**Kick-off: rotating demolition and sorting grapple, with bracket and quick coupler**

Demolition contractors who own their 12 to 18 t excavators want one tool that pulls down masonry, sorts the rubble and loads it. They repair it themselves, often on site, and pay for every lost hour. We plan 150 a year, at a works cost of about €15,000 each.

**Work**
- Rated load 2,500 kg; opening at least 1,500 mm; shells no wider than 900 mm.
- At least 35 kN at each cutting edge over the whole stroke; closing within 2.5 s.
- One edge may meet a wall alone at full pressure without damage.
- Soil must fall through the floor; 80 mm brick pieces must not.
- Endless rotation at 12 rpm. It must turn the rated load with its centre 200 mm off the axis and the axis leaning 20 degrees. If a load swings into a wall, the drive must give way unharmed.
- A burst hose must not drop the load.

**Carrier**
- Stick and link: 65 mm pins, 335 mm apart, 258 mm between the coupler's cheeks.
- Tool bracket: 65 mm pins, 360 mm apart, 260 mm between cheeks. The bucket cylinder can put 333 kN on one of them.
- Oil: grip 350 bar, 80 L/min, G3/4; rotation 170 bar, 17 L/min, G1/2; coupler 250 bar, 5 L/min, G1/4. No electrics.
- Complete tool at most 1,950 mm high and 1,300 kg.
- The coupler locks from the cab, has a second safeguard that can be seen, and carries a 2,500 kg lifting point.

**Upkeep**
- Dust, rain and mud, -20 to +40 °C.
- One fitter changes a worn edge on site within an hour. Screws that need retightening must be reachable without taking the tool apart.

We cut, bend, weld, machine and paint steel. Foundries, forges, moulders, gear cutters, hardeners, platers and hydraulics suppliers are within reach.

# The design

**What the loads are**

Three cases size this tool. In normal gripping both edges close on the work, and each must give 35 kN. In the second case one edge meets a wall alone and gets the whole effort of the drive. In the third the carrier pries, with 333 kN on one bracket pin. The 2,500 kg load weighs only 24.5 kN, so it sizes very little.

**One cylinder for two shells**

I could give each shell its own cylinder, anchored in the frame. For the same force that takes the same oil, but twice the glands, rods and holding valves, and the anchors would stand where the oil has to come down the middle. One cylinder floating between the two shells pushes both equally. A timing link, from above one pivot to below the other, makes them move together.

The pivots stand 620 mm apart and each edge is 724 mm from its pivot. Over 75 degrees of travel that opens 1,720 mm. The cylinder's arm about each pivot is shortest, 78 mm, with the shells open. A 120 mm bore at 350 bar pushes 396 kN, so each edge gets 396 x 78.5 / 724 = 43 kN. Greased pins at a friction of 0.15 take about 6 kN, which leaves 37. A 110 mm bore would leave 31 kN and fail. The stroke is 243 mm, or 2.75 L: 2.1 s at 80 L/min. The cylinder extends to close, so the full piston area does the gripping.

If one edge stalls, the link brings the other shell's share across. At mid stroke that is twice 54 kN, and I estimate 113 kN with the link's uneven ratio. The link carries about 400 kN at mid stroke and up to 500 kN near the ends. Its two plates are 31.75 mm thick and about 59 mm deep, and run up to 15 mm off the line between the eyes to pass over the belly. At the 9 mm jig hole near the left eye 500 kN makes 159 MPa direct plus 206 MPa bending. That is beyond the yield of S355, so they are 450 HB wear plate.

With the right edge stalled, cylinder, link and blade all pull the same way: about 900 kN on that shell's pivots, 450 kN on each 65 mm pin. A pin is held on both sides of its boss, so it sees 225 kN x 45 mm / 27 cm³ = 375 MPa. That asks for 42CrMo4, induction-hardened because it runs in hardened bushes.

**Shells that can be mended**

Cast shells would need patterns and some 300 heavy bought castings a year, and a contractor can't easily weld a cast repair. Cut plate suits both the €15,000 and the site welder. Each shell has two 25.4 mm sides and eight 19.05 mm ribs, leaving 66 mm slots: soil falls through and an 80 mm brick piece stays. Sides, ribs, cross tie and blade carrier rub on rubble, so they are wear plate, preheated for welding. The lugs are threaded onto a thick cross tube and welded to it and to the back plate; they are S355, and their pin bores are finished in line after welding.

The blade is a separate strip held by nine M16 countersunk screws, whose nuts lie on the carrier's inner face, just below the ribs' ends. Both long edges are bevelled, so it is turned round once before it is scrapped.

**Turning without end**

A small hanging rotator is cheap, but one stalled edge tilts the joint with 113 kN x 1.05 m = 118 kN m. I buy a crossed-roller slewing ring, 490 mm across, good for 165 kN m. The worst of its 20 inner M16 screws sees 4 x 118 / (20 x 0.362) = 65 kN, about half the preload of class 12.9.

The off-centre load asks 2,500 x 9.81 x sin 20° x 0.2 = 1.7 kN m. A 315 mL orbital motor drives the ring's 62 internal teeth through a pinion of 15, and gives 2.3 kN m at 140 bar. At 17 L/min it turns the frame at 13.1 rpm before leakage. A worm drive would hold without oil, but would take a swinging load's blow in its teeth. Here a cross-over relief valve lets the frame slip at 170 bar. The motor stands inside the head, away from falling masonry. A roller bearing in the head base steadies the pinion.

Grip oil comes down the slew axis through a rotary union. Its housing rides on the rotor, and a forked arm only keeps it from turning. Below it a port block feeds two DN12 hoses to a load-holding valve flanged to the cylinder. A steel pipe goes on to the rod's side, so no hose holds the load.

**Frame and head**

The frame is a welded box. Its sides are 504 mm apart over the outside under the ring, but must pass inside the shells' outer ears at the pivots, so each is creased 12 degrees towards either end. Four thrust washers with shims set the shells' end play. Horns on the shells land on pads when open; the blades meet when shut. The head is a plate box with a flange sloping 9 degrees, to which the bracket is bolted.

**The coupler**

A hook in each side plate takes the front bracket pin in a vee. A pair of sliding jaws is pushed under the rear pin by a bought 50/28 cylinder, 49 kN at 250 bar. Their 8 degree wedge lifts that pin against a 30 degree ramp, which draws the front pin into its vee, so neither has play. A plain bolt behind the pin would be simpler but would rattle and wear. The wedge holds by friction, which grease can spoil; a check valve backs it, and a hand-set safety pin with an R-clip is the visible safeguard. It won't go in unless the jaws are shut on the pin.

If all 333 kN came back through the jaws, the bracket pin would see 166 kN x 81 mm / 27 cm³ = 500 MPa. That is within hardened and tempered 42CrMo4, but not by much.

**Building and mending it**

Pin bores and the ring's seats are finished after welding, and the steelwork is then painted with the seats masked. The head gets its motor and pinion, then the ring, the frame and the union. The left shell goes on with link and cylinder already pinned to it, and the right shell follows. Hoses, covers, bracket and coupler come last. Holes in the frame's top and belly let a straight driver reach the ring's 24 outer screws, which slewing brings over the hole one by one, and 12 of the 20 inner ones. The other eight lie above the cylinder and the link. Side covers open to the hoses, and the pivots have nipples and dust seals.

**Check against the brief**

- Opening: met, 1,720 mm. Shell width: met, 800 mm.
- Height: met, 1,730 mm with an edge straight down, which leaves 220 mm for raising the frame's top.
- Mass: met by estimate, about 1,100 kg; to be weighed.
- Edge force: to be tested. It comes to 37 kN at the open end after pin friction, and the drag of the cylinder's seals still comes off that.
- Closing: met at full flow, 2.1 s. The hose elbows narrow to 9 mm, where oil runs at 21 m/s; losses and heat are to be tested.
- Rated load: met by the grip; on shut edges it opens each shell with 12.3 kN x 0.31 m = 3.8 kN m, against the cylinder's 32. One-edge stall: link (365 MPa, yield about 1,100), pins (375, yield about 650) and ring hold a single stall; fatigue at the link's spacer welds is still to be calculated. Shells and frame are to be tested on the first tool.
- Floor: met, 66 mm slots.
- Rotation: endless, 2.3 kN m against 1.7 before the ring's drag. 12 rpm isn't shown: the motor may leak only 8%, so we need its maker's figure under load. It slips when struck; the blow on pinion teeth and key is to be worked out.
- Burst hose: met by the flanged valve.
- Pins and ports: met, 65 mm pins at 335 and 360 mm, 258 and 260 mm between cheeks, G3/4, G1/2 and G1/4. Cab lock and safeguard: met by lock cylinder and safety pin.
- Prying with 333 kN: the bracket pin holds a single pull at 500 MPa, against a yield of about 650, but its fatigue life needs a sum; coupler, bracket and head are to be tested.
- Lifting point: to be proof-loaded.
- Weather: the pivots are sealed and greased, the eyes of cylinder and link only greased; to be tested, also at -20 and +40 °C. The S355 must be ordered as J2 for the cold.
- Edge change within an hour: to be tested. Ring screws reachable: missed for eight inner ones, which need the cylinder and link out. Before release the frame's top must be raised far enough above the cylinder for a torque key to reach them; the model still has it too low.
- Cost: not costed; the €15,000 must be checked against quotes before release. Cut plate, a single grip cylinder, and no slew brake or sensors serve it.

Three weak spots stay open. The shells run up to about 6 degrees out of step in mid travel; we must ask the contractors whether that hinders sorting, and if so move the link's pins. Without a brake, the frame can creep as the motor leaks, so a slew brake must go in unless they can work with that. The outer hoses stand out beside the head, with only wire guards and a bent strip to protect them; the strip must be extended over their loops.

design.py (build123d, millimetres) builds the pieces and their assembly, and ends with product, the parts list, where each made piece names the folder of its shop programs. Its other words: bodies: what moves as one, the first standing still; joins: how the copies of a body hold; joints: a tree, each at 0 in the pose drawn; after: joints that move first; holds_by: the pair that keeps a setting, or hand, or load; stops: copies that meet at the end of a range; loops: pins that close a linkage; couples: gears, screws, belts and cables; cables: drawn only; order: each copy with the way it comes from, and how far; show: about six seconds of the product at work; stands: false if it is held, hung or bolted down; comes_out: pulls right out; bends: pressed aside as the other moves; part_of: the larger machine; digs: goes into the ground; yearly: how many are made in a year; spec: the ratings, loads, sizes and flows of such a product; drives: what moves each axis; tools: tool points with their payload. Part 1 of 4:

FILE: design.py
"""Rotating demolition and sorting grapple for a 12 to 18 t excavator, with its two-pin bracket and quick coupler."""
import math

from build123d import *


T5, T10, T13, T16, T19, T25, T32, T38 = 4.76, 9.53, 12.7, 15.88, 19.05, 25.4, 31.75, 38.1
LEAD_IN = 1  # chamfer of bores
WELD_GAP = 0.1  # round a piece that is welded into a cut hole
PLAY = 0.1  # of a pin in its bores
PRESS, BUSH_SHRINK = 0.09, 0.07  # of a bush in its seat; its bore closes by so much when it is pressed in
G14, G12, G34 = (13.16, 1.337), (20.96, 1.814), (26.44, 1.814)  # ISO 228 pipe threads: diameter, pitch
NIPPLE, NIPPLE_TAP = (10, 1), 10  # DIN 71412 grease nipple: thread and pitch, depth
BEARING_FIT, CLIP_PLAY = 0.01, 0.1  # of a shaft in a ball bearing; of a circlip in its groove
CLEARANCE = {8: 9, 10: 11, 12: 13.5, 16: 17.5}  # ISO 273 holes
RING_SCREW, MOTOR_SCREW, UNION_SCREW, KEEPER_SCREW, SMALL_SCREW = 16, 12, 10, 10, 8
KEY_HOLE = 25  # lets a straight driver and an M16 socket screw through

# ---- Axes; heights count from the shell pivots
PIVOT_X = 310
SLEW_TURN = 4
SHELL_TRAVEL = 75

# ---- Shell, drawn about its pivot: x outward, y up
SHELL_WIDTH = 800
TUBE_AT, TUBE_ROUND, TUBE_MOUTH = (126, -14), 64, 57  # the side plate's end and its hole
TUBE_D, TUBE_WALL, LUG_RING = 114.3, T25, 72  # the tube bears the whole cylinder on one blade
BACK_SLOPE, BACK_LEVEL, BACK_END = 33, 38, 140  # back plate: fall, height over the tube's axis, outer end
SHOULDER_RUN, SHOULDER_R = 145, 100
ELBOW_AT, ELBOW_R = (218, -234), 130
THROAT_AT, THROAT_R = (50, -220), 122
LEG_SLOPE, LEG_LENGTH = 47.5, 530
NOSE = (54, -35)  # point of the side plate, along the leg and across it
SKIRT_HOLE, SKIRT_HOLES = 10, ((122, -96), (189, -195), (91, -447), (15, -592))  # for bolt-on side skirts
RIBS, RIB_ROOT, RIB_BEND, RIB_THROAT, RIB_TOE, RIB_HEEL = 8, -36, (120, -52, 30), 62, (105, -30), (165, -46)
RIB_PITCH = (SHELL_WIDTH - 2 * T25 + T19) / (RIBS + 1)
SIDE_FINGER = 12  # of the back plate, along each side plate
TIE_FROM, TIE_WIDTH = 460, 50
CARRIER_FROM, CARRIER_WIDTH = 22, 128
CARRIER_BEVEL, CARRIER_SLOPE = 24, 35  # its nose is bevelled, so that the blade bites first
BLADE_WIDTH, BLADE_BEVEL, BLADE_GAP = 145, 16, 0.2
BLADE_HOLE, BLADE_SINK = 17.5, 36  # for ISO 10642 M16
EAR_Y, EAR_R, EAR_HUMP, EAR_FOOT, EAR_MOUTH = 237, 60, (130, -24, 82), 82, -42
HORN_Y, HORN_FACE, HORN_BACK = 188, (88, 116), ((116, 63, 40), (184, 50, 70))
NARROW_Y, LINK_Y, EYE_PLAY, LINK_PLAY = 38, 77, 2, 1  # the cylinder's eyes and the link's plates each lie between two levers
LEVER_Y = LINK_Y + T32 + LINK_PLAY
UPPER_PIN, LEVER_R, NARROW_R, LEVER_HUMP, LEVER_FOOT = (24, 97), 62, 52, (26, -80, 198), 95
LOWER_PIN, LUG_R = (-33, -93), 62
NARROW_NECK = (-20, 20, -22)  # clears the barrel

# ---- Pins and bushes
MAIN_PIN, MAIN_SEAT, MAIN_BUSH_L, DUST_SEAL_L = 65, 75, 35, 6  # bushes and seals
EYE_PIN, EYE_SEAT, EYE_BUSH_L = 65, 75, T32
THRUST_WASHER, END_PLAY = (65, 85, 3.5), 0.5  # DIN 988, between each boss and its outer ear; shims of that series bring the welded shell to this play
PIN_NOSE_D, PIN_NOSE_L, PIN_CUP_D, PIN_CUP_L, PIN_CHAMFER = 46, 18, 26, 11, 2
GREASE_WAY, GREASE_HOLE = 9, 5
KEEPER_FLAT, KEEPER_SLOT, KEEPER_REACH, KEEPER_WIDTH, KEEPER_HOLES = 17, 10, 54, 64, ((40, -18), (40, 18))
KEEPER_TURN = {"main": -6, "upper": 0, "lower": -25}
LINK_R, LINK_BLEND, LINK_EDGES = 56, 80, ((46, -14), (30, -30))  # top and bottom edge at each eye: cranked over the belly
SPACER_AT, SPACER_D = (170, 12), 31.75
JIG_HOLE, JIG_FROM = 9, 110  # from each eye; they hold the link for boring and hang it for painting

# ---- Frame
FRAME_TOP, FRAME_HALF, TOP_HALF = 232, 252, 238
TOP_LAND, TOP_RECESS, TOP_SINK = T38 - T25, 310, 26  # the top hangs down between the sides, and is let in for the port block and the ring's screws
CREASE_X, CREASE_ANGLE, CREASE_R = 130, 12, 3 * T25
SHOULDER_Z, SHOULDER_SLOPE, SHOULDER_L, SHOULDER_Y = 222, 55, 95, 153
PAD_X, PAD_Z, PAD_H, PAD_W = 300, 106, 40, 32
NECK_R = 16  # leads from the round over each boss into the wing's edge, at the foot of the pad
PIVOT_ROUND, PIVOT_CHIN, BOSS_D, BOSS_GAP = 65, (12, -34, 36), 101.6, 3  # the gap to the lever takes up the welding tolerance
ARCH_X, ARCH_Z, FOOT_Z, FOOT_X, BELLY_SLOPE, BELLY_R, BELLY_HALF = 107, -60, -119, 257, 35, 3 * T13, 258
BELLY_NOTCHES = ((158, 164), (146, 100))  # x and half width: room for the link's lugs, and for the driver
COVER_Z, COVER_SIZE, COVER_R = 139, (246, 148), 50
COVER_SCREWS = ((-107, 0), (107, 0), (0, -57), (0, 57))
WINDOW_SIZE = (170, 76)

# ---- Grip cylinder, 120/70, along z from its base pin
BORE, ROD_D, BARREL_D = 120, 70, 146.05
EYE_BALL, EYE_END, EYE_BLEND, EYE_W = 62, 60, 6, 2 * (NARROW_Y - EYE_PLAY)  # both eyes are turned from the solid, with their base or rod
EYE_NIPPLE = 45  # leans outward from upright
BASE_DISC, BARREL_FROM, BASE_FACE, BARREL_TO = 55, 65, 74, 429
WELD_ROOT, WELD_VEE = 123, 30  # the base's seam is a full-depth vee, backed by the spigot
GLAND_THREAD, GLAND_NOSE_D, GLAND_FROM, GLAND_PILOT, GLAND_THREAD_FROM, GLAND_TO = (126, 2), 108, 375, 389, 409, 441
GLAND_RING_GROOVE, ROD_SEAL_GROOVE, WIPER_GROOVE = (114.4, 393, 398.8), (85, 398, 409), (78, 433, 438)
GUIDE_W, GUIDE_T = 15, 1.5  # guide rings, of phenolic fabric strip
GUIDE_GROOVES = [(ROD_D + 2 * GUIDE_T, z, z + GUIDE_W) for z in (379, 415)]
BACK_UP_T, SEAL_SPREAD = 1.4, 0.8  # of the ring behind the gland's O-ring; seals are drawn free, so much over their room on the diameter
SPANNER_HOLES, SPANNER_D, SPANNER_DEEP = (56, 4, 0), 8.2, 9
PISTON_L, PISTON_HEXAGON, PISTON_THREAD, PISTON_SEAT, END_GAP = 52, (90, 17), (48, 2), (50, 26), 3  # tightened by its hexagon to 2500 N m
SEAT_LEAD, LOCK_SCREW_Z, LOCK_SCREW_L = (52, 3), 31, 30  # mouth and length of the cone that leads the rod's O-ring into its seat
WEAR_GROOVE, PISTON_SEAL_GROOVE = (BORE - 2 * GUIDE_T, 21, 21 + GUIDE_W), (104.5, 39, 45.3)
ROD_RELIEF, ROD_RING_GROOVE = (45, PISTON_SEAT[1], 38), (45.2, 42, 46)
# The holding valve is flanged to a pad on the barrel, and a steel pipe leads to the rod's side: no hose holds the load
PORT_TURN, PORT_D, BASE_PORT, ROD_PORT = 110, 12, 91, 382  # round the barrel; along it
VALVE_PAD, VALVE_FACE, PIPE_PORT, PORT_SOCKET = (50, 57.15), 98, 115, 31.75  # the face counts from the barrel's axis
PAD_MIDDLE = (BASE_PORT + PIPE_PORT) / 2
PAD_BEVEL, PAD_BEVEL_R = 4, 15.875 / 2  # oil gets under the pad, so its foot has a hollow bevel all round for a deep weld
PIPE_D, PIPE_WALL, PIPE_AXIS, PIPE_SEAT = 15.875, 2.4, 86, 6
VALVE_SIZE, VALVE_SHIFT, VALVE_INLETS, VALVE_SINK, VALVE_TAP = (90, 70, 40), 18, (0, 46), 15, 21  # along the barrel from the pad's middle
VALVE_HOLES = [(x, y) for x in (-15, 15) for y in (-19, 19)]
VALVE_DIP, BLOCK_DIPS = 65, (10, 25)  # of the inner grip hoses' elbows

# ---- Slew drive
RING_D, RACE_D, SEAT_DEEP = 490, 398, 4
OUTER_RING_Z, INNER_RING_TOP, BASE_Z = 252, 288, 297
OUTER_BOLTS, INNER_BOLTS = (228, 24, 7.5), (181, 20, 9)  # radius, count, first angle
KEY_HOLE_AT = -45  # in the frame's top and belly: slewing brings each screw of the outer race over it
RING_NIPPLE = (240, 276)  # angle, height
MODULE, RING_TEETH, PINION_TEETH, SHIFT, BACKLASH = 5, 62, 15, 0.4, 0.3
MOTOR_X = -MODULE * (RING_TEETH - PINION_TEETH) / 2
BASE_TOP = BASE_Z + T25
PINION_Z, PINION_COLLAR, PINION_CUP = 238, 58, (44, 19)
PINION_BEARING, PINION_BEARING_Z, BEARING_LIP = (50, 80, 16), 300, 74  # NU 1010
PINION_SEAT = PINION_BEARING[0] + 0.03  # an n5 fit
MOTOR_SPIGOT, SHAFT_D, SHAFT_L, KEY = 82.55, 32, 58, (10, 8, 50)  # SAE A spigot; DIN 6885 key
MOTOR_D, MOTOR_L, MOTOR_FLANGE, MOTOR_PAD = 100, 188, (100, 135, 18), 52
MOTOR_BOLTS = (53.2, (67.5, 112.5, 247.5, 292.5))  # four-hole SAE A flange: radius, angles
SERVICE_HOLE_AT, SERVICE_PLUG = -55, (24, 1.5)  # slewed under the pinion, it lets a key at the pinion's screw and grease at the teeth
RELIEF_Z, RELIEF_SIZE = 150, (56, 120, 35)
RELIEF_HOLES = [(x, y) for x in (-17, 17) for y in (-24, 24)]
WASHER_D, WASHER_HOLE, WASHER_T = 42, 11, 6
# The union's housing rides on its rotor, on a ball bearing and a guide ring; the head only keeps it from turning, by a forked arm
UNION_D, UNION_TOP, UNION_BORE, UNION_FLAT, UNION_BOLTS = 127, 467, 60.25, 60, (50, 4, 45)
ARM_LIFT, ARM_BORE, ARM_STOP, ARM_TIP, ARM_W, ARM_FORK = 3, 80, 100, 116, 56, 25
ROTOR_D, ROTOR_SPIGOT, ROTOR_FOOT, ROTOR_BOLTS, ROTOR_WAY, ROTOR_WAY_X, ROTOR_WAY_OVER = 60, 70, (110, 26), (45, 4, 45), 19, 14, 12
ROTOR_HOLE, V_RING = 63, (70, 7)  # in the head base; the V-ring that shuts it: diameter, fitted height
GALLERIES, GALLERY_D, GALLERY_W, CROSS_WAY, PORT_DEEP = ((420, -1), (385, 1)), 74, 16, 14, 21  # height and side
UNION_SEALS, UNION_SEAL = (367.5, 402.5, 437.5), (71, 4.2)
UNION_GUIDE = (ROTOR_D + 2 * GUIDE_T, 347, 347 + GUIDE_W)
UNION_BEARING, UNION_BEARING_Z = (40, 68, 15), 448  # 6008
UNION_COVER_T, UNION_COVER_CUP, WEEP_HOLE = 11, (60, 5), 4
BLOCK_W, BLOCK_H, BLOCK_ENDS, BLOCK_STEP, BLOCK_DROP = 76.2, 31, (-38, 70), (36, 5), 1.5  # the port block seals on the rotor's end, clear of frame top and barrel
BLOCK_PORT_X, BLOCK_HOLES, BLOCK_SINK, BLOCK_TAP, EXTENSION_L = 19, ((0, -25), (0, 25)), (17, 10.5), 24, 40
BLOCK_RING, VALVE_RING, FACE_CORD, FACE_SEAT = 21, 15, 2.5, 1.9  # O-rings in faces: bores, cord, depth of the seat

# ---- Head
BASE_CORNERS = ((270, 175), (70, 250))
FLANGE_Z, FLANGE_SLOPE, FLANGE_SIZE, FLANGE_R, FLANGE_HOLE = 507, 9, (590, 470), 20, 22
FLANGE_WINDOW = (-214, 130, 125)
FLANGE_BOLTS = [(x, y * side) for x, y in ((-268, 205), (-148, 205), (148, 205), (268, 205), (-268, 70), (268, 70)) for side in (-1, 1)]
WALL_Y, WALL_FOOT, WALL_HEAD = 170, (-262, 266), (-282, 286)
END_WALL_X, RIB_X, RIB_REACH = (-233, 195), (-213, 192), (22, 58)
DRAIN_R = 16  # arches in the end walls clear the ring's screws and let rain out
HOSE_HOLE, HOSE_HOLE_D, SLEW_PORT, SOCKET_D, WALL_SOCKET_L = (0, 408), 88, (-64, 372), 34.925, 44
GUARD_CORNER, GUARD_LEGS, GUARD_BEND, GUARD_R, GUARD_W = (62, 384), (72, 78), 52, 2 * T10, 35

# ---- Bracket and coupler, in the plane of the flange: x along it, y up from its face
BRACKET_PIN, BRACKET_PINS, CHEEK_Y, CHEEK_R, CHEEK_HALF = 65, ((-180, 195), (180, 195)), 130, 68, 246  # 65 mm pins at 360 mm centres
CHEEK_DIP = (0, 835, -595)
COLLAR_D, COLLAR_L, CROSS_HOLE, CROSS_TURN = 95.25, 34, 13, 40
COUPLER_Y, STICK_PINS = 129, ((-55, 405), (280, 405))
ENTRY_BEVEL = 5  # on the hooks' outer edges and the bracket cheeks' inner ones
COUPLER_CHEEK = ((-308, 324), (-236, 318, 150), (-120, 292, 300), (10, 268, 60), (106, 330, 60), (185, 334, 60), (239, 306, 20), (330, 358, 40),
                 (356, 440, 60), (290, 508, 70), (110, 452, 330), (-62, 496, 90), (-272, 414, 15), (-274, 336, 16))
COUPLER_BACK = ((246, 332, 20), (212, 338), (185, 385, 20), (40, 385, 20), (5, 338, 30), (-118, 338, 30), (-152, 394, 15), (-304, 394), (-326, 360, 20), (-326, 236, 25))
# The jaw's self-locking wedge lifts the rear pin against a ramp, which draws the front pin into its vee
WEDGE_ANGLE, RAMP_ANGLE, VEE_ANGLE = 8, 30, 15
RAMP_TOP, RAMP_FOOT, RAMP_R, HEEL_X = 231, 210, 15, -232
VEE_R, VEE_TOP, HOOK_TIP, BROW_X, HOOK = 30, 233, 232, 252, ((30, RAMP_FOOT, 30), (95, 108, 40), (215, 108, 30))
DECK_AT, FRONT_WALL_AT, TIE_PLATE_L, TIE_PLATE_T = (-300, 394), (140, 245), 130, T25  # the deck carries the lifting eye
EYE_AT, EYE_R, EYE_HOLE, EYE_TOE = (-345, 385), 41, 40, -235
SAFETY_AT, SAFETY_D, SAFETY_HOLE = (-293, 352), 29.7, 30.5
SAFETY_NOSE, SAFETY_TIP, CLIP_HOLE, CLIP_TURN = (20, 18), 10, 4.5, 210  # the nose takes the clip, whose loop points to free air
SAFETY_KNOB = (44.45, 32, 20, 6)  # diameter, length, waist, rim
LOCK_BASE, LOCK_ROD, LOCK_HOLE, LOCK_TRAVEL = (105, 302), (-190, 302), 30, 60  # drawn back, the jaw lets the rear pin swing past its tip
LOCK_PIN, LOCK_SEAT, LOCK_SEAT_L = LOCK_HOLE - PLAY, LOCK_HOLE + 0.04, 18  # one end is a drive fit, so the pin can't turn
SLIDE_FROM, SLIDE_L, SLIDE_Z, SLIDE_PLAY = -270, 190, 245, 1
SLIDEWAY_DEEP, SLIDEWAY_W = 18, 26.2  # milled in each coupler side and greased from its open end
JAW_Y, JAW_TIP, JAW_THROAT, JAW_FRONT, JAW_BOTTOM, JAW_TOP, THROAT_RADII = 43, -198, -125, -35, 105, 334, (12, 25)
# The safety pin passes between two posts on each jaw, which leave the jaw 14 mm to take up wear; they blank its hole when the jaw is open or has missed the pin
REAR_POST, FRONT_POST, POST_TOP = (-348, -314), (-264, -236), 364
SIDE_JIG, JAW_JIG = ((-200, 360), (92, 195), (160, 360)), ((-250, 302), (-80, 165), (-80, 295))  # these holes hold the plates for milling
LOCK_BORE, LOCK_ROD_D, LOCK_BARREL_D, LOCK_BARREL_L, LOCK_BLOCK, LOCK_EYE_BORE = 50, 28, 60, 190, (46, 39, 17), 30.25


# ---- Plane geometry
def turn(point, angle):
    c, s = math.cos(math.radians(angle)), math.sin(math.radians(angle))
    return point[0] * c - point[1] * s, point[0] * s + point[1] * c


def step(origin, angle, along, across=0):
    x, y = turn((along, across), angle)
    return origin[0] + x, origin[1] + y


def bearing_of(a, b):
    return math.degrees(math.atan2(b[1] - a[1], b[0] - a[0]))


def bolt_circle(radius, count, first):
    return [turn((radius, 0), first + 360 * k / count) for k in range(count)]


def belt(*rounds):
    """The face inside a belt laid anticlockwise round circles (x, y, r): r < 0 is a hollow, and no r a sharp corner."""
    rounds = [(*c, 0)[:3] for c in rounds]
    following = rounds[1:] + rounds[:1]
    normals = [bearing_of(a, b) - math.degrees(math.acos((a[2] - b[2]) / math.dist(a[:2], b[:2]))) for a, b in zip(rounds, following)]
    edges = []
    for a, b, before, after in zip(rounds, following, normals[-1:] + normals, normals):
        if a[2]:
            sweep = (after - before) % 360 - 360 * (a[2] < 0)
            edges.append(Edge.make_three_point_arc(*(step(a, before + sweep * k / 2, a[2]) for k in range(3))))
        edges.append(Edge.make_line(step(a, after, a[2]), step(b, after, b[2])))
    return Face(Wire(edges))


def outline(*corners):
    """The face of an anticlockwise polygon whose corners (x, y, r) are rounded."""
    rounds = []
    for a, b, c in zip(corners[-1:] + corners, corners, corners[1:] + corners[:1]):
        bend = (bearing_of(b, c) - bearing_of(a, b) + 180) % 360 - 180
        r = math.copysign((*b, 0)[2], bend)
        rounds.append((*step(b, bearing_of(a, b), -r * math.tan(math.radians(bend / 2)), r), r))
    return belt(*rounds)


def lathe_section(*points):
    """Half the section of a round piece, from (diameter, z) points."""
    return Face(Wire.make_polygon([(d / 2, 0, z) for d, z in points]))


def ring_section(bore, outside, z0, z1):
    return lathe_section((bore, z0), (outside, z0), (outside, z1), (bore, z1))


def gear_face(teeth, root, tip, thicker):
    """Involute teeth of 20 degrees, the first on +x."""
    pitch, angle = MODULE * teeth / 2, math.radians(20)
    base = pitch * math.cos(angle)
    half = (MODULE * (math.pi / 2 + 2 * SHIFT * math.tan(angle)) + thicker) / (2 * pitch) + math.tan(angle) - angle
    start = max(base, root)
    radii = [start + (tip - start) * (k / 5) ** 1.5 for k in range(6)]
    flank = [(r, math.degrees(half - math.tan(math.acos(base / r)) + math.acos(base / r))) for r in radii]
    edges = []
    for k in range(teeth):
        at = lambda r, a: turn((r, 0), 360 * k / teeth + a)
        foot, crest = flank[0][1], flank[-1][1]
        edges += [Edge.make_spline([Vector(at(r, -a)) for r, a in flank]), Edge.make_three_point_arc(at(tip, -crest), at(tip, 0), at(tip, crest)),
                  Edge.make_spline([Vector(at(r, a)) for r, a in flank[::-1]]), Edge.make_three_point_arc(at(root, foot), at(root, 180 / teeth), at(root, 360 / teeth - foot))]
        if root < base:
            edges += [Edge.make_line(at(root, side * foot), at(base, side * foot)) for side in (-1, 1)]
    return Face(Wire(edges))


def on_back(along, across):
    return step(TUBE_AT, -BACK_SLOPE, along, across)


def on_leg(along, out):
    """From the blade's edge up the leg, and outward from the side plate's rim."""
    return step(ELBOW_AT, LEG_SLOPE, along - LEG_LENGTH, -ELBOW_R - out)


def in_frame(point, angle, side):
    """Where a point of the right (1) or left (-1) shell lies when that shell is opened by the angle."""
    x, z = turn(point, angle)
    return side * (PIVOT_X + x), z


def under_flange(x):
    return FLANGE_Z - x * math.tan(math.radians(FLANGE_SLOPE)) - T25 / math.cos(math.radians(FLANGE_SLOPE))


def keeper_holes(centre, which):
    return [step(centre, KEEPER_TURN[which], *hole) for hole in KEEPER_HOLES]


# ---- Linkage: the link is cut so that both blades reach the middle together
EDGE = on_leg(0, BLADE_BEVEL)
SHUT = -math.degrees(math.acos((BLADE_GAP / 2 - PIVOT_X) / math.hypot(*EDGE))) - bearing_of((0, 0), EDGE)
OPEN = SHUT + SHELL_TRAVEL
LINK_L = math.dist(in_frame(UPPER_PIN, SHUT, 1), in_frame(LOWER_PIN, SHUT, -1))


def left_angle(right):
    x, z = in_frame(UPPER_PIN, right, 1)
    far, arm = (-x - PIVOT_X, z), math.hypot(*LOWER_PIN)
    reach = math.hypot(*far)
    return bearing_of((0, 0), far) + math.degrees(math.acos((arm**2 + reach**2 - LINK_L**2) / (2 * arm * reach))) - bearing_of((0, 0), LOWER_PIN) - 360


def cylinder_length(right):
    return math.dist(in_frame(UPPER_PIN, right, 1), in_frame(UPPER_PIN, left_angle(right), -1))


LEFT_TURN = left_angle(0)
PIVOT_HEIGHT = -on_leg(0, T19)[1]
ROD_L = cylinder_length(OPEN) - BASE_FACE - END_GAP  # to its eye's centre
JIG_HOLES = [(x, sum(edges) / 2) for x, edges in zip((JIG_FROM, LINK_L - JIG_FROM), LINK_EDGES)]
INSIDE_WIDTH = SHELL_WIDTH - 2 * T25
RIB_YS = [(k - (RIBS - 1) / 2) * RIB_PITCH for k in range(RIBS)]
SLOT_YS = [(k - RIBS / 2) * RIB_PITCH for k in range(RIBS + 1)]
BACK_FROM = math.sqrt((TUBE_D / 2) ** 2 - (BACK_LEVEL - T16) ** 2)
FRAME_CEILING = FRAME_TOP - T25
BOSS_Y = LEVER_Y + T32 + BOSS_GAP
BOSS_L = EAR_Y - END_PLAY - THRUST_WASHER[2] - BOSS_Y
COUPLER_INSIDE = COUPLER_Y - T38


# ---- Shells
def make_side_plate():
    with BuildPart() as plate:
        with BuildSketch():
            add(belt((*TUBE_AT, TUBE_ROUND), (*THROAT_AT, -THROAT_R), on_leg(*NOSE), on_leg(CARRIER_FROM + CARRIER_BEVEL, -T19), on_leg(CARRIER_FROM + CARRIER_WIDTH + WELD_GAP, -T19),
                     on_leg(CARRIER_FROM + CARRIER_WIDTH + WELD_GAP, 0), (*ELBOW_AT, ELBOW_R), (*on_back(SHOULDER_RUN, TUBE_ROUND - SHOULDER_R), SHOULDER_R)))
            with Locations(TUBE_AT):
                Circle(TUBE_MOUTH / 2, mode=Mode.SUBTRACT)
        extrude(amount=T25)
        with Locations(*SKIRT_HOLES):
            Hole(SKIRT_HOLE / 2)
    return plate.part


def make_rib():
    with BuildPart() as rib:
        with BuildSketch():
            add(belt(on_back(0, BACK_LEVEL - T16), on_back(0, RIB_ROOT), (*on_back(*RIB_BEND[:2]), -RIB_BEND[2]), (*ELBOW_AT, -RIB_THROAT), on_leg(*RIB_HEEL), on_leg(*RIB_TOE),
                     on_leg(RIB_TOE[0], -T19), (*ELBOW_AT, ELBOW_R - T19), (*on_back(SHOULDER_RUN, TUBE_ROUND - SHOULDER_R), SHOULDER_R - TUBE_ROUND + BACK_LEVEL),
                     on_back(BACK_END + WELD_GAP, BACK_LEVEL), on_back(BACK_END + WELD_GAP, BACK_LEVEL - T16)))
            with Locations(TUBE_AT):
                Circle(TUBE_D / 2 + WELD_GAP, mode=Mode.SUBTRACT)
            with Locations(on_leg(TIE_FROM + TIE_WIDTH / 2, -T19)):  # notch for the cross tie
                Rectangle(TIE_WIDTH + 2 * WELD_GAP, 2 * T13, rotation=LEG_SLOPE, mode=Mode.SUBTRACT)
        extrude(amount=T19)
    return rib.part


def make_back_plate():
    slot = RIB_PITCH - T19
    with BuildPart() as plate:
        with BuildSketch():
            with Locations((0, (BACK_FROM + BACK_END) / 2)):
                Rectangle(INSIDE_WIDTH, BACK_END - BACK_FROM)
            with Locations(*[(x, BACK_END) for x in SLOT_YS[1:-1]]):  # the round ends of the slots between the ribs
                Circle(slot / 2, mode=Mode.SUBTRACT)
            with Locations(*[(side * (SLOT_YS[-1] - SIDE_FINGER / 2), BACK_END) for side in (-1, 1)]):
                Circle((slot - SIDE_FINGER) / 2, mode=Mode.SUBTRACT)
        extrude(amount=T16)
    return plate.part


def make_cross_tube():
    with BuildPart() as tube:
        revolve(ring_section(TUBE_D - 2 * TUBE_WALL, TUBE_D, -INSIDE_WIDTH / 2, INSIDE_WIDTH / 2))
    return tube.part


def make_cross_tie():
    with BuildPart() as tie:
        with BuildSketch():
            Rectangle(INSIDE_WIDTH, TIE_WIDTH)
        extrude(amount=T13)
    return tie.part


CARRIER_NOSE = (CARRIER_FROM - BLADE_WIDTH / 2 + CARRIER_BEVEL, 0)  # where the bevel leaves the inner face


def make_blade_carrier():
    with BuildPart() as carrier:
        with BuildSketch():
            with Locations((0, CARRIER_FROM + CARRIER_WIDTH / 2 - BLADE_WIDTH / 2)):
                Rectangle(SHELL_WIDTH, CARRIER_WIDTH)
            with Locations(*[(x, 0) for x in SLOT_YS]):
                Circle(BLADE_HOLE / 2, mode=Mode.SUBTRACT)
        extrude(amount=T19)
        split(bisect_by=Plane(Location((0, *CARRIER_NOSE), (-CARRIER_SLOPE, 0, 0))))
    return carrier.part


def make_blade():
    with BuildPart() as blade:
        with BuildSketch():
            Rectangle(SHELL_WIDTH, BLADE_WIDTH)
        extrude(amount=T19)
        chamfer(blade.edges().filter_by(Axis.X).group_by(Axis.Z)[0], BLADE_BEVEL)  # both edges cut, so that it can be turned round
        with Locations(*[(x, 0, T19) for x in SLOT_YS]):
            CounterSinkHole(BLADE_HOLE / 2, BLADE_SINK / 2, counter_sink_angle=90)
    return blade.part


def shell_lug(rounds, foot, thickness, bores, tapped=()):
    """A plate that is threaded onto the cross tube. Its mouth passes the back plate and the ribs, and its foot stands on the back plate."""
    with BuildPart() as lug:
        with BuildSketch():
            add(belt(on_back(foot, BACK_LEVEL), *rounds, (*TUBE_AT, LUG_RING)))
            with Locations(TUBE_AT):
                Circle(TUBE_D / 2 + WELD_GAP, mode=Mode.SUBTRACT)
            add(belt(on_back(0, EAR_MOUTH), on_back(BACK_END, EAR_MOUTH), on_back(BACK_END, BACK_LEVEL + WELD_GAP), on_back(0, BACK_LEVEL + WELD_GAP)), mode=Mode.SUBTRACT)
        extrude(amount=thickness)
        for centre, d in bores:
            with Locations((*centre, thickness)):
                CounterSinkHole(d / 2, d / 2 + LEAD_IN, counter_sink_angle=90)
        for centre in tapped:  # for the pins' keepers
            with Locations(centre):
                Hole(KEEPER_SCREW / 2)
    return lug.part


def make_outer_ear():
    return shell_lug((EAR_HUMP, (0, 0, EAR_R)), EAR_FOOT, T38, [((0, 0), MAIN_PIN)], keeper_holes((0, 0), "main"))


def make_wide_lever():
    return shell_lug((LEVER_HUMP, (*UPPER_PIN, LEVER_R), (0, 0, EAR_R)), LEVER_FOOT, T32, [((0, 0), MAIN_PIN), (UPPER_PIN, EYE_PIN)], keeper_holes(UPPER_PIN, "upper"))


def make_inner_lever():
    return shell_lug((LEVER_HUMP, (*UPPER_PIN, NARROW_R)), LEVER_FOOT, T32, [(UPPER_PIN, EYE_PIN)])


def make_link_ear():
    return shell_lug((EAR_HUMP, (0, 0, EAR_R), (*LOWER_PIN, LUG_R)), EAR_FOOT, T32, [((0, 0), MAIN_PIN), (LOWER_PIN, EYE_PIN)], keeper_holes(LOWER_PIN, "lower"))


def make_narrow_lever():
    return shell_lug((LEVER_HUMP, (*UPPER_PIN, NARROW_R), NARROW_NECK, (*LOWER_PIN, LINK_R)), LEVER_FOOT, T32, [(UPPER_PIN, EYE_PIN), (LOWER_PIN, EYE_PIN)], keeper_holes(UPPER_PIN, "upper"))


def make_stop_horn():
    low, high = (turn((PAD_X - PIVOT_X, z), -OPEN) for z in HORN_FACE)  # the face that lands on the pad
    with BuildPart() as horn:
        with BuildSketch():
            add(outline(on_back(EAR_FOOT, BACK_LEVEL + WELD_GAP), *HORN_BACK[::-1], high, low, on_back(-TUBE_D / 2, 12), TUBE_AT, on_back(0, BACK_LEVEL + WELD_GAP)))
            with Locations(TUBE_AT):
                Circle(TUBE_D / 2 + WELD_GAP, mode=Mode.SUBTRACT)
        extrude(amount=T32)
    return horn.part


# ---- Pins, bushes and link
def greased_pin(d, length, noses, ways, cross_holes):
    """A pin from z = 0 to its length. A nose guards a grease nipple; the upper one is slotted for the keeper. The cross holes come out beside the line of load."""
    with BuildPart() as pin:
        Cylinder((d - PLAY) / 2, length, align=(Align.CENTER, Align.CENTER, Align.MIN))
        chamfer(pin.edges().filter_by(GeomType.CIRCLE), PIN_CHAMFER)
        for end in (Plane.XY.offset(length), Plane(origin=(0, 0, 0), z_dir=(0, 0, -1)))[:noses]:
            with BuildSketch(end):
                Circle(PIN_NOSE_D / 2)
            extrude(amount=PIN_NOSE_L)
            chamfer(pin.edges().sort_by(Axis(end.origin, end.z_dir))[-1], PIN_CHAMFER)
            with Locations(end.offset(PIN_NOSE_L)):
                Hole(PIN_CUP_D / 2, PIN_CUP_L)
                if ways:
                    Hole(NIPPLE[0] / 2, PIN_CUP_L + NIPPLE_TAP)
                    Hole(GREASE_WAY / 2, PIN_NOSE_L + ways)
        with Locations((KEEPER_FLAT, 0, length)):
            Box(PIN_NOSE_D, PIN_NOSE_D, KEEPER_SLOT, align=(Align.MIN, Align.CENTER, Align.MIN), mode=Mode.SUBTRACT)
        for z in cross_holes:
            with Locations(Location((0, d / 2, z), (-90, 0, 0))):
                Hole(GREASE_HOLE / 2, d / 2)
    return pin.part


MAIN_PIN_L, LONG_PIN_L, SHORT_PIN_L = EAR_Y + T38 - LEVER_Y, 2 * (LEVER_Y + T32), 2 * (NARROW_Y + T32)
LINK_GREASE = LONG_PIN_L / 2 - LINK_Y - T32 / 2
PIN_SIZES = {  # diameter, length, noses, depth of the grease ways, cross holes; under the cylinder's eyes, which have their own nipples, the pins are solid
    "main": (MAIN_PIN, MAIN_PIN_L, 1, 93, [BOSS_Y + BOSS_L / 2 - LEVER_Y]),
    "long": (EYE_PIN, LONG_PIN_L, 2, 56, [LINK_GREASE, LONG_PIN_L - LINK_GREASE]),
    "short": (EYE_PIN, SHORT_PIN_L, 1, 0, [])}


def make_main_pin():
    return greased_pin(*PIN_SIZES["main"])


def make_long_pin():
    return greased_pin(*PIN_SIZES["long"])


def make_short_pin():
    return greased_pin(*PIN_SIZES["short"])


def make_keeper():
    with BuildPart() as keeper:
        with BuildSketch():
            add(outline((KEEPER_FLAT + 0.2, -KEEPER_WIDTH / 2, 5), (KEEPER_REACH, -KEEPER_WIDTH / 2, 14), (KEEPER_REACH, KEEPER_WIDTH / 2, 14), (KEEPER_FLAT + 0.2, KEEPER_WIDTH / 2, 5)))
            with Locations(*KEEPER_HOLES):
                Circle(CLEARANCE[KEEPER_SCREW] / 2, mode=Mode.SUBTRACT)
        extrude(amount=T10)
    return keeper.part


def sleeve(bore, outside, length):
    with BuildPart() as part:
        revolve(ring_section(bore, outside, 0, length))
        chamfer(part.edges().filter_by(GeomType.CIRCLE), LEAD_IN)
    return part.part


BUSH_GROOVE = (2, 5)  # spreads the grease: on the diameter, wide


def bush(bore, seat, length):
    with BuildPart() as part:
        add(sleeve(bore + BUSH_SHRINK, seat + PRESS, length))
        revolve(ring_section(0, bore + BUSH_GROOVE[0], (length - BUSH_GROOVE[1]) / 2, (length + BUSH_GROOVE[1]) / 2), mode=Mode.SUBTRACT)
    return part.part


def make_main_bush():
    return bush(MAIN_PIN, MAIN_SEAT, MAIN_BUSH_L)


def make_eye_bush():
    return bush(EYE_PIN, EYE_SEAT, EYE_BUSH_L)


def link_blend(x, inward, edge):
    """The hollow that leads from the eye at x into a straight edge."""
    across = edge + math.copysign(LINK_BLEND, edge)
    return x + inward * (math.sqrt((LINK_R + LINK_BLEND) ** 2 - across**2) + 1), across, -LINK_BLEND


def make_timing_link():
    (left_top, left_bottom), (right_top, right_bottom) = LINK_EDGES
    with BuildPart() as link:
        with BuildSketch():
            add(belt((0, 0, LINK_R), link_blend(0, 1, left_bottom), link_blend(LINK_L, -1, right_bottom),
                     (LINK_L, 0, LINK_R), link_blend(LINK_L, -1, right_top), link_blend(0, 1, left_top)))
        extrude(amount=T32)
        with Locations((0, 0, T32), (LINK_L, 0, T32)):
            CounterSinkHole(EYE_SEAT / 2, EYE_SEAT / 2 + LEAD_IN, counter_sink_angle=90)
        with Locations(*JIG_HOLES):
            Hole(JIG_HOLE / 2)
    return link.part


def make_link_spacer():
    with BuildPart() as spacer:
        Cylinder(SPACER_D / 2, 2 * LINK_Y)
    return spacer.part


# ---- Frame
FOOT_CORNER = ARCH_X + (ARCH_Z - FOOT_Z) / math.tan(math.radians(BELLY_SLOPE))


def along_wing(x, depth):
    """How far along a wing of the frame side the station x lies, at a depth from its inner face."""
    angle = math.radians(CREASE_ANGLE)
    return (x - CREASE_X - (CREASE_R + depth) * math.sin(angle)) / math.cos(angle)


def wing_y(x):
    """Half the frame's width over the wings."""
    angle = math.radians(CREASE_ANGLE)
    return FRAME_HALF - (CREASE_R + T25) * (1 - math.cos(angle)) - along_wing(x, T25) * math.sin(angle)


def belly_top(x):
    return ARCH_Z - (x - ARCH_X) * math.tan(math.radians(BELLY_SLOPE))


def shoulder_x(z):
    return TOP_HALF + (SHOULDER_Z - z) / math.tan(math.radians(SHOULDER_SLOPE))


def crease_foot(angle):
    return belly_top(CREASE_X + CREASE_R * math.sin(math.radians(angle)))


def frame_middle():
    with BuildSketch(mode=Mode.PRIVATE) as middle:
        add(outline((-CREASE_X, crease_foot(0)), (-ARCH_X, ARCH_Z, BELLY_R + T13), (ARCH_X, ARCH_Z, BELLY_R + T13), (CREASE_X, crease_foot(0)), (CREASE_X, FRAME_CEILING), (-CREASE_X, FRAME_CEILING)))
    return middle.sketch


def frame_wing():
    pivot, edge = along_wing(PIVOT_X, T25 / 2), PAD_X - T13
    skew = T25 * math.tan(math.radians(CREASE_ANGLE)) + BOSS_D * (1 / math.cos(math.radians(CREASE_ANGLE)) - 1)
    knee = BELLY_R + 3
    with BuildSketch(mode=Mode.PRIVATE) as wing:
        add(belt((0, crease_foot(CREASE_ANGLE)), (along_wing(FOOT_CORNER, 0) + knee * math.tan(math.radians(BELLY_SLOPE / 2)), FOOT_Z + knee, knee), (along_wing(FOOT_X, T25), FOOT_Z),
                 (pivot + PIVOT_CHIN[0], *PIVOT_CHIN[1:]), (pivot, 0, PIVOT_ROUND), (along_wing(edge, T25) + NECK_R, PAD_Z - PAD_H / 2, -NECK_R),
                 (along_wing(edge, T25), SHOULDER_Z - (edge - TOP_HALF) * math.tan(math.radians(SHOULDER_SLOPE))),
                 (along_wing(shoulder_x(FRAME_CEILING), T25), FRAME_CEILING), (0, FRAME_CEILING)))
        with Locations((pivot, 0)):  # the boss passes the wing aslant
            SlotCenterToCenter(skew, BOSS_D + 2 * WELD_GAP, mode=Mode.SUBTRACT)
    return wing.sketch


def make_frame_side():
    across = lambda angle: Pos(CREASE_X, 0, -CREASE_R) * Rot(0, angle, 0) * Pos(0, 0, CREASE_R)
    crease = [across(a) * Face(Wire.make_polygon([(0, crease_foot(a), 0), (0, FRAME_CEILING, 0), (0, FRAME_CEILING, T25), (0, crease_foot(a), T25)])) for a in (0, CREASE_ANGLE / 2, CREASE_ANGLE)]
    with BuildPart() as side:
        loft(crease)
        extrude(across(CREASE_ANGLE) * frame_wing(), T25)
        mirror(about=Plane.YZ)
        extrude(frame_middle(), T25)
        with BuildSketch():
            with Locations((0, COVER_Z)):
                SlotOverall(*WINDOW_SIZE)
            with Locations(*[(x, COVER_Z + y) for x, y in COVER_SCREWS]):
                Circle(SMALL_SCREW / 2)
        extrude(amount=T25, mode=Mode.SUBTRACT)
    return side.part


def make_service_cover():
    with BuildPart() as cover:
        with BuildSketch():
            RectangleRounded(*COVER_SIZE, COVER_R)
            with Locations(*COVER_SCREWS):
                Circle(CLEARANCE[SMALL_SCREW] / 2, mode=Mode.SUBTRACT)
        extrude(amount=T5)
    return cover.part


TOP_SEAT = (300, RACE_D + PLAY)  # milled for the slewing ring's inner race
SERVICE_HOLE, OUTER_KEY_HOLE = turn((-MOTOR_X, 0), SERVICE_HOLE_AT), turn((OUTER_BOLTS[0], 0), KEY_HOLE_AT)


def frame_plan(depth):
    """The frame's top from above, as wide as the sides are at a depth from their inner faces."""
    radius = CREASE_R + depth
    x, y = CREASE_X + radius * math.tan(math.radians(CREASE_ANGLE / 2)), FRAME_HALF - T25 + depth
    end = y - (TOP_HALF - x) * math.tan(math.radians(CREASE_ANGLE))
    half = [(TOP_HALF, end), (x, y, radius), (-x, y, radius), (-TOP_HALF, end)]
    return outline(*half, *[(-x, -y, *r) for x, y, *r in half])


def make_frame_top():
    with BuildPart() as top:
        extrude(frame_plan(0), TOP_LAND)
        extrude(Pos(0, 0, TOP_LAND) * frame_plan(T25), T25)
        revolve(ring_section(0, TOP_RECESS, 0, TOP_LAND), mode=Mode.SUBTRACT)
        revolve(ring_section(*TOP_SEAT, T38 - SEAT_DEEP, T38), mode=Mode.SUBTRACT)
        with Locations((0, 0, T38)):
            CounterSinkHole(ROTOR_SPIGOT / 2, ROTOR_SPIGOT / 2 + LEAD_IN, counter_sink_angle=90)
        with Locations(*[Location((x, y, 0), (180, 0, 0)) for x, y in bolt_circle(*INNER_BOLTS)]):
            CounterBoreHole(CLEARANCE[RING_SCREW] / 2, TOP_SINK / 2, TOP_LAND)
        with Locations(*bolt_circle(*ROTOR_BOLTS)):
            Hole(UNION_SCREW / 2)
        with Locations(SERVICE_HOLE):
            Hole(SERVICE_PLUG[0] / 2)
        with Locations(OUTER_KEY_HOLE):
            Hole(KEY_HOLE / 2)
    return top.part


def make_shoulder_plate():
    foot = TOP_HALF + SHOULDER_L * math.cos(math.radians(SHOULDER_SLOPE))
    with BuildPart() as plate:
        extrude(outline((0, SHOULDER_Y), (SHOULDER_L, SHOULDER_Y, 10), (SHOULDER_L, wing_y(foot)), (0, wing_y(TOP_HALF))), T16)
    return plate.part


def bent_strip(corners, radius, thickness):
    """The section of a bent plate: its left face runs through the corners."""
    ways = [bearing_of(a, b) for a, b in zip(corners, corners[1:])]
    left, right = [corners[0]], [step(corners[0], ways[0], 0, -thickness)]
    for corner, before, after in zip(corners[1:], ways, ways[1:]):
        bend = (after - before + 180) % 360 - 180
        left.append((*corner, radius + thickness * (bend < 0)))
        right.append((*step(corner, before, thickness * math.tan(math.radians(bend / 2)), -thickness), radius + thickness * (bend > 0)))
    return outline(*right, step(corners[-1], ways[-1], 0, -thickness), corners[-1], *left[::-1])


BELLY_LINE = [(-FOOT_X, FOOT_Z), (-FOOT_CORNER, FOOT_Z), (-ARCH_X, ARCH_Z), (ARCH_X, ARCH_Z), (FOOT_CORNER, FOOT_Z), (FOOT_X, FOOT_Z)]
DRIVER_HOLES = [(x, y) for x, y in (*bolt_circle(*INNER_BOLTS), OUTER_KEY_HOLE, SERVICE_HOLE, *BLOCK_HOLES) if x > -BELLY_NOTCHES[1][0]]  # under each screw in the frame's top


def make_belly_plate():
    with BuildPart() as belly:
        extrude(bent_strip(BELLY_LINE, BELLY_R, T13), BELLY_HALF, both=True)
        for x, half in BELLY_NOTCHES:
            with Locations(Location((-x, belly_top(x), 0), (0, 0, BELLY_SLOPE))):
                Box(FOOT_X, FOOT_X, 2 * half, align=(Align.MAX, Align.CENTER, Align.CENTER), mode=Mode.SUBTRACT)
        with Locations(*[Location((x, 0, -y), (-90, 0, 0)) for x, y in DRIVER_HOLES]):
            Hole(KEY_HOLE / 2)
    return belly.part


def make_pivot_boss():
    return sleeve(MAIN_SEAT, BOSS_D, BOSS_L)


def make_stop_pad():
    with BuildPart() as pad:
        with BuildSketch():
            RectangleRounded(PAD_H, PAD_W, 3)
        extrude(amount=T13)
    return pad.part


# ---- Grip cylinder
def groove(sizes, inside):
    d, z0, z1 = sizes
    return ring_section(0, d, z0, z1) if inside else ring_section(d, 2 * BARREL_D, z0, z1)


VEE_RUN = (BARREL_D - WELD_ROOT) / 2 * math.tan(math.radians(WELD_VEE))


def on_barrel(along, out):
    """On the line of the ports: x runs along the barrel, and z points outward."""
    return Rot(0, 0, PORT_TURN) * Plane(origin=(out, 0, along), x_dir=(0, 0, 1), z_dir=(1, 0, 0)).location


def make_barrel():
    thread, pitch = GLAND_THREAD
    with BuildPart() as barrel:
        revolve(lathe_section((BORE, BARREL_FROM), (WELD_ROOT, BARREL_FROM), (BARREL_D, BARREL_FROM + VEE_RUN), (BARREL_D, BARREL_TO),
                              (thread, BARREL_TO), (thread, GLAND_THREAD_FROM - 2 * pitch), (thread - pitch, GLAND_THREAD_FROM - 2 * pitch), (BORE, GLAND_THREAD_FROM - 4 * pitch)))
        with Locations(on_barrel(BASE_PORT, BARREL_D / 2), on_barrel(ROD_PORT, BARREL_D / 2)):
            Hole(PORT_D / 2, BARREL_D / 4)
    return barrel.part


def eye_nipple(z, outward):
    """The seat of the nipple on the eye at z, whose ball looks outward (1 or -1) along z."""
    return Pos(0, 0, z) * Rot(0, outward * EYE_NIPPLE - 90, 0) * Pos(0, 0, math.sqrt(EYE_BALL**2 - (NIPPLE[0] / 2) ** 2))


def with_eye(profile, z, outward, reach, blend=0):
    """A turned piece that ends in a ball at z. The ball is flatted as far back as reach, bored for two bushes, and tapped for a nipple between them."""
    with BuildPart() as part:
        with BuildSketch(Plane.XZ) as section:
            with Locations((0, z)):
                Circle(EYE_BALL)
                Rectangle(EYE_BALL, 2 * EYE_END, align=(Align.MIN, Align.CENTER), mode=Mode.INTERSECT)
            add(outline(*[(d / 2, along) for d, along in profile]))
            if blend:
                fillet([v for v in section.vertices() if math.isclose(v.X, profile[-2][0] / 2) and abs(v.Y - z) < EYE_BALL], blend)
        revolve(axis=Axis.Z)
        for side in (-1, 1):
            with Locations(Location((0, side * EYE_W / 2, z), (-side * 90, 0, 0))):
                with Locations((0, side * outward * (reach - BARREL_D / 2))):
                    Box(BARREL_D, BARREL_D, BARREL_D, align=(Align.CENTER, Align.CENTER, Align.MIN), mode=Mode.SUBTRACT)
                CounterSinkHole(EYE_SEAT / 2, EYE_SEAT / 2 + LEAD_IN, EYE_W, 90)
        with Locations(eye_nipple(z, outward) * Pos(0, 0, 1)):
            Hole(NIPPLE[0] / 2, EYE_BALL / 2)
    return part.part


BASE_PROFILE = [(0, 0), (2 * EYE_BALL, 0), (2 * EYE_BALL, BASE_DISC), (BARREL_D, BASE_DISC), (BARREL_D, BARREL_FROM - VEE_RUN), (WELD_ROOT, BARREL_FROM),
                (BORE - PLAY, BARREL_FROM), (BORE - PLAY, BASE_FACE - LEAD_IN), (BORE - PLAY - 2 * LEAD_IN, BASE_FACE), (0, BASE_FACE)]


def make_cylinder_base():
    return with_eye(BASE_PROFILE, 0, -1, BASE_DISC)


GLAND_BORE = ROD_D + 0.4
GLAND_PROFILE = [(GLAND_NOSE_D, GLAND_FROM), (GLAND_NOSE_D, GLAND_PILOT), (BORE - PLAY - 2 * LEAD_IN, GLAND_PILOT), (BORE - PLAY, GLAND_PILOT + LEAD_IN), (BORE - PLAY, GLAND_THREAD_FROM),
                 (GLAND_THREAD[0] - 3, GLAND_THREAD_FROM), (GLAND_THREAD[0], GLAND_THREAD_FROM + 1.5), (GLAND_THREAD[0], BARREL_TO), (BARREL_D - 1, BARREL_TO), (BARREL_D - 1, GLAND_TO - 2), (BARREL_D - 5, GLAND_TO)]
GLAND_RELIEF = (GLAND_THREAD[0] - 3, BARREL_TO - 4, BARREL_TO)


def make_gland():
    with BuildPart() as gland:
        revolve(lathe_section((GLAND_BORE, GLAND_FROM), *GLAND_PROFILE, (GLAND_BORE, GLAND_TO)))
        for sizes in (GLAND_RING_GROOVE, GLAND_RELIEF):
            revolve(groove(sizes, False), mode=Mode.SUBTRACT)
        for sizes in (*GUIDE_GROOVES, ROD_SEAL_GROOVE, WIPER_GROOVE):
            revolve(groove(sizes, True), mode=Mode.SUBTRACT)
        with Locations(*[(x, y, GLAND_TO) for x, y in bolt_circle(*SPANNER_HOLES)]):
            Hole(SPANNER_D / 2, SPANNER_DEEP)
    return gland.part


PISTON_D = BORE - 0.6


def make_piston():
    (seat, seat_from), (flats, high) = PISTON_SEAT, PISTON_HEXAGON
    with BuildPart() as piston:
        with BuildSketch():
            RegularPolygon(flats / 2, 6, major_radius=False)
        extrude(amount=high)
        revolve(lathe_section((0, high), (PISTON_D, high), (PISTON_D, PISTON_L - LEAD_IN), (PISTON_D - 2 * LEAD_IN, PISTON_L), (0, PISTON_L)))
        revolve(lathe_section((0, 0), (PISTON_THREAD[0], 0), (PISTON_THREAD[0], seat_from), (seat, seat_from), (seat, PISTON_L - SEAT_LEAD[1]), (SEAT_LEAD[0], PISTON_L), (0, PISTON_L)), mode=Mode.SUBTRACT)
        for sizes in (WEAR_GROOVE, PISTON_SEAL_GROOVE):
            revolve(groove(sizes, False), mode=Mode.SUBTRACT)
        with Locations(Location((0, 0, LOCK_SCREW_Z), (0, 90, 0))):  # locking screw, under the wear ring
            Cylinder(SMALL_SCREW / 2, BORE, align=(Align.CENTER, Align.CENTER, Align.MIN), mode=Mode.SUBTRACT)
    return piston.part

ROD_PROFILE = [(0, 0), (PISTON_THREAD[0] - 3, 0), (PISTON_THREAD[0], 1.5), (PISTON_THREAD[0], ROD_RELIEF[2]), (PISTON_SEAT[0] - PLAY, ROD_RELIEF[2]), (PISTON_SEAT[0] - PLAY, PISTON_L),
               (ROD_D - 3, PISTON_L), (ROD_D - PLAY / 2, PISTON_L + 5), (ROD_D - PLAY / 2, ROD_L), (0, ROD_L)]


def make_piston_rod():
    with BuildPart() as rod:
        add(with_eye(ROD_PROFILE, ROD_L, 1, EYE_BALL, EYE_BLEND))
        for sizes in (ROD_RELIEF, ROD_RING_GROOVE):
            revolve(groove(sizes, False), mode=Mode.SUBTRACT)
    return rod.part


def saddle(length, width, pipe_side):
    """A block that sits on the barrel, its top at z = 0, with a seat for the pipe in one end."""
    with BuildPart() as block:
        Box(length, width, VALVE_FACE / 2, align=(Align.CENTER, Align.CENTER, Align.MAX))
        with Locations(Location((0, 0, -VALVE_FACE), (0, 90, 0))):
            Cylinder(BARREL_D / 2, length, mode=Mode.SUBTRACT)
        with Locations(Location((pipe_side * length / 2, 0, PIPE_AXIS - VALVE_FACE), (0, pipe_side * 90, 0))):
            CounterBoreHole(PORT_D / 2, PIPE_BORE / 2, PIPE_SEAT, PIPE_WAY)
    return block.part


PIPE_BORE, PIPE_WAY = 16, 17  # of the pipe's seats; depth of the way behind them
PAD_PORTS = [(z - PAD_MIDDLE, 0) for z in (BASE_PORT, PIPE_PORT)]
PIPE_FROM, PIPE_TO = PAD_MIDDLE + VALVE_PAD[0] / 2 - PIPE_SEAT, ROD_PORT - PORT_SOCKET / 2 + PIPE_SEAT
PIPE_FLOOR, SOCKET_ROOF = VALVE_FACE - PIPE_AXIS + PORT_D / 2 + 1, 5
BEVEL_OFF = math.sqrt(PAD_BEVEL_R**2 / 2 - PAD_BEVEL**2 / 4) - PAD_BEVEL / 2  # of the bevel's centre line from the two faces that it joins
END_BEVEL = (VALVE_PAD[0] / 2 + BEVEL_OFF, BARREL_D / 2 - BEVEL_OFF)  # x, and radius about the barrel's axis
SIDE_BEVEL = (VALVE_PAD[1] / 2 + BEVEL_OFF, math.sqrt((BARREL_D / 2) ** 2 - (VALVE_PAD[1] / 2 - PAD_BEVEL) ** 2) - BEVEL_OFF - VALVE_FACE)  # y and z


def make_valve_pad():
    with BuildPart() as pad:
        add(saddle(*VALVE_PAD, 1))
        with Locations(*[Location((0, side * SIDE_BEVEL[0], SIDE_BEVEL[1]), (0, 90, 0)) for side in (-1, 1)]):
            Cylinder(PAD_BEVEL_R, VALVE_PAD[0], mode=Mode.SUBTRACT)
        with Locations(*[Location((side * END_BEVEL[0], 0, -VALVE_FACE), (0, 90, 0)) for side in (-1, 1)]):
            Torus(END_BEVEL[1], PAD_BEVEL_R, mode=Mode.SUBTRACT)
        for port, deep in zip(PAD_PORTS, (VALVE_FACE, PIPE_FLOOR)):
            with Locations(port):
                Hole(PORT_D / 2, deep)
        with Locations(*VALVE_HOLES):
            Hole(SMALL_SCREW / 2, VALVE_TAP)
    return pad.part


def make_port_socket():
    with BuildPart() as socket:
        add(saddle(PORT_SOCKET, PORT_SOCKET, -1))
        with Locations((0, 0, -SOCKET_ROOF)):
            Cylinder(PORT_D / 2, VALVE_FACE, align=(Align.CENTER, Align.CENTER, Align.MAX), mode=Mode.SUBTRACT)
    return socket.part


def make_transfer_pipe():
    with BuildPart() as pipe:
        revolve(ring_section(PIPE_D - 2 * PIPE_WALL, PIPE_D, (PIPE_FROM - PIPE_TO) / 2, (PIPE_TO - PIPE_FROM) / 2))
    return pipe.part


def make_wall_socket():
    with BuildPart() as socket:  # tapped G1/2 right through
        revolve(ring_section(G12[0], SOCKET_D, 0, WALL_SOCKET_L))
    return socket.part


# ---- Slew drive and rotary union
PINION_TIP, PINION_ROOT = MODULE * (PINION_TEETH + 2 + 2 * SHIFT), MODULE * (PINION_TEETH - 2.5 + 2 * SHIFT)
PINION_FACE, PINION_L = INNER_RING_TOP - PINION_Z, PINION_BEARING_Z + PINION_BEARING[2] - PINION_Z
KEYWAY_TO = SHAFT_D / 2 + 3.3


def make_pinion():
    seat = PINION_BEARING_Z - PINION_Z
    with BuildPart() as pinion:
        with BuildSketch() as teeth:
            add(gear_face(PINION_TEETH, PINION_ROOT / 2, PINION_TIP / 2, -BACKLASH))
            fillet([v for v in teeth.vertices() if math.hypot(v.X, v.Y) < PINION_ROOT / 2 + 0.01], 0.37 * MODULE)
        extrude(amount=PINION_FACE)
        revolve(lathe_section((0, PINION_FACE), (PINION_COLLAR, PINION_FACE), (PINION_COLLAR, seat), (PINION_SEAT, seat), (PINION_SEAT, PINION_L - LEAD_IN),
                              (PINION_BEARING[0] - 2 * LEAD_IN, PINION_L), (0, PINION_L)))
        revolve(lathe_section((0, 0), (PINION_CUP[0], 0), PINION_CUP, (SHAFT_D, PINION_CUP[1]), (SHAFT_D, PINION_L - 0.5), (SHAFT_D + 1, PINION_L), (0, PINION_L)), mode=Mode.SUBTRACT)
        Box(KEYWAY_TO, KEY[0], PINION_L, align=(Align.MIN, Align.CENTER, Align.MIN), mode=Mode.SUBTRACT)
    return pinion.part


def make_pinion_washer():
    with BuildPart() as washer:
        revolve(ring_section(WASHER_HOLE, WASHER_D, 0, WASHER_T))
    return washer.part


UNION_FOOT = BASE_TOP + ARM_LIFT + T16
UNION_GROOVES = [UNION_GUIDE, *[(GALLERY_D, z - GALLERY_W / 2, z + GALLERY_W / 2) for z, _ in GALLERIES], *[(UNION_SEAL[0], z - UNION_SEAL[1] / 2, z + UNION_SEAL[1] / 2) for z in UNION_SEALS]]
UNION_INSIDE = [(UNION_BEARING[1] + 1, UNION_TOP), (UNION_BEARING[1], UNION_TOP - 0.5), (UNION_BEARING[1], UNION_BEARING_Z), (UNION_BORE, UNION_BEARING_Z),
                (UNION_BORE, UNION_FOOT + LEAD_IN), (UNION_BORE + 2 * LEAD_IN, UNION_FOOT)]
UNION_PAD = 44  # length of the port flats


def make_union_housing():
    with BuildPart() as housing:
        revolve(lathe_section((UNION_D, UNION_FOOT), (UNION_D, UNION_TOP), *UNION_INSIDE))
        for sizes in UNION_GROOVES:
            revolve(groove(sizes, True), mode=Mode.SUBTRACT)
        for z, side in GALLERIES:  # G3/4 ports for the grip lines
            with Locations(Location((0, side * UNION_FLAT, z), (-side * 90, 0, 0))):
                Box(UNION_D, UNION_PAD, UNION_D, align=(Align.CENTER, Align.CENTER, Align.MIN), mode=Mode.SUBTRACT)
                Hole(G34[0] / 2, PORT_DEEP)
                Hole(CROSS_WAY / 2, UNION_FLAT)
        with Locations(*[(x, y, UNION_TOP) for x, y in bolt_circle(*UNION_BOLTS)]):  # the screws tie cover, housing and torque arm together
            Hole(CLEARANCE[UNION_SCREW] / 2, UNION_TOP - UNION_FOOT)
    return housing.part


def make_torque_arm():
    with BuildPart() as arm:
        with BuildSketch():
            add(belt((0, 0, UNION_D / 2), *[(ARM_TIP - 5, side * (ARM_W / 2 - 5), 5) for side in (-1, 1)]))
            Circle(ARM_BORE / 2, mode=Mode.SUBTRACT)
            with Locations((ARM_TIP, 0)):  # the fork has room along the arm for the ring's play
                SlotCenterToCenter(2 * (ARM_TIP - ARM_STOP + ARM_LIFT), ARM_FORK, mode=Mode.SUBTRACT)
        extrude(amount=T16)
        with Locations(*bolt_circle(*UNION_BOLTS)):
            Hole(UNION_SCREW / 2)
    return arm.part


CLIP_40, CLIP_30 = (37.5, 1.75, 4.4, 6, 5, 5.6, 2.5), (28.6, 1.5, 3.5, 5, 4.5, 4.4, 2)  # DIN 471: groove, thickness, width, lug's height and width, gap, plier hole
ROTOR_CLIP_Z = UNION_BEARING_Z + UNION_BEARING[2]
ROTOR_CLIP = (CLIP_40[0], ROTOR_CLIP_Z, ROTOR_CLIP_Z + CLIP_40[1] + CLIP_PLAY)
ROTOR_END, ROTOR_TOP, ROTOR_COLLAR = FRAME_CEILING - BLOCK_DROP, ROTOR_CLIP_Z + 6, 47
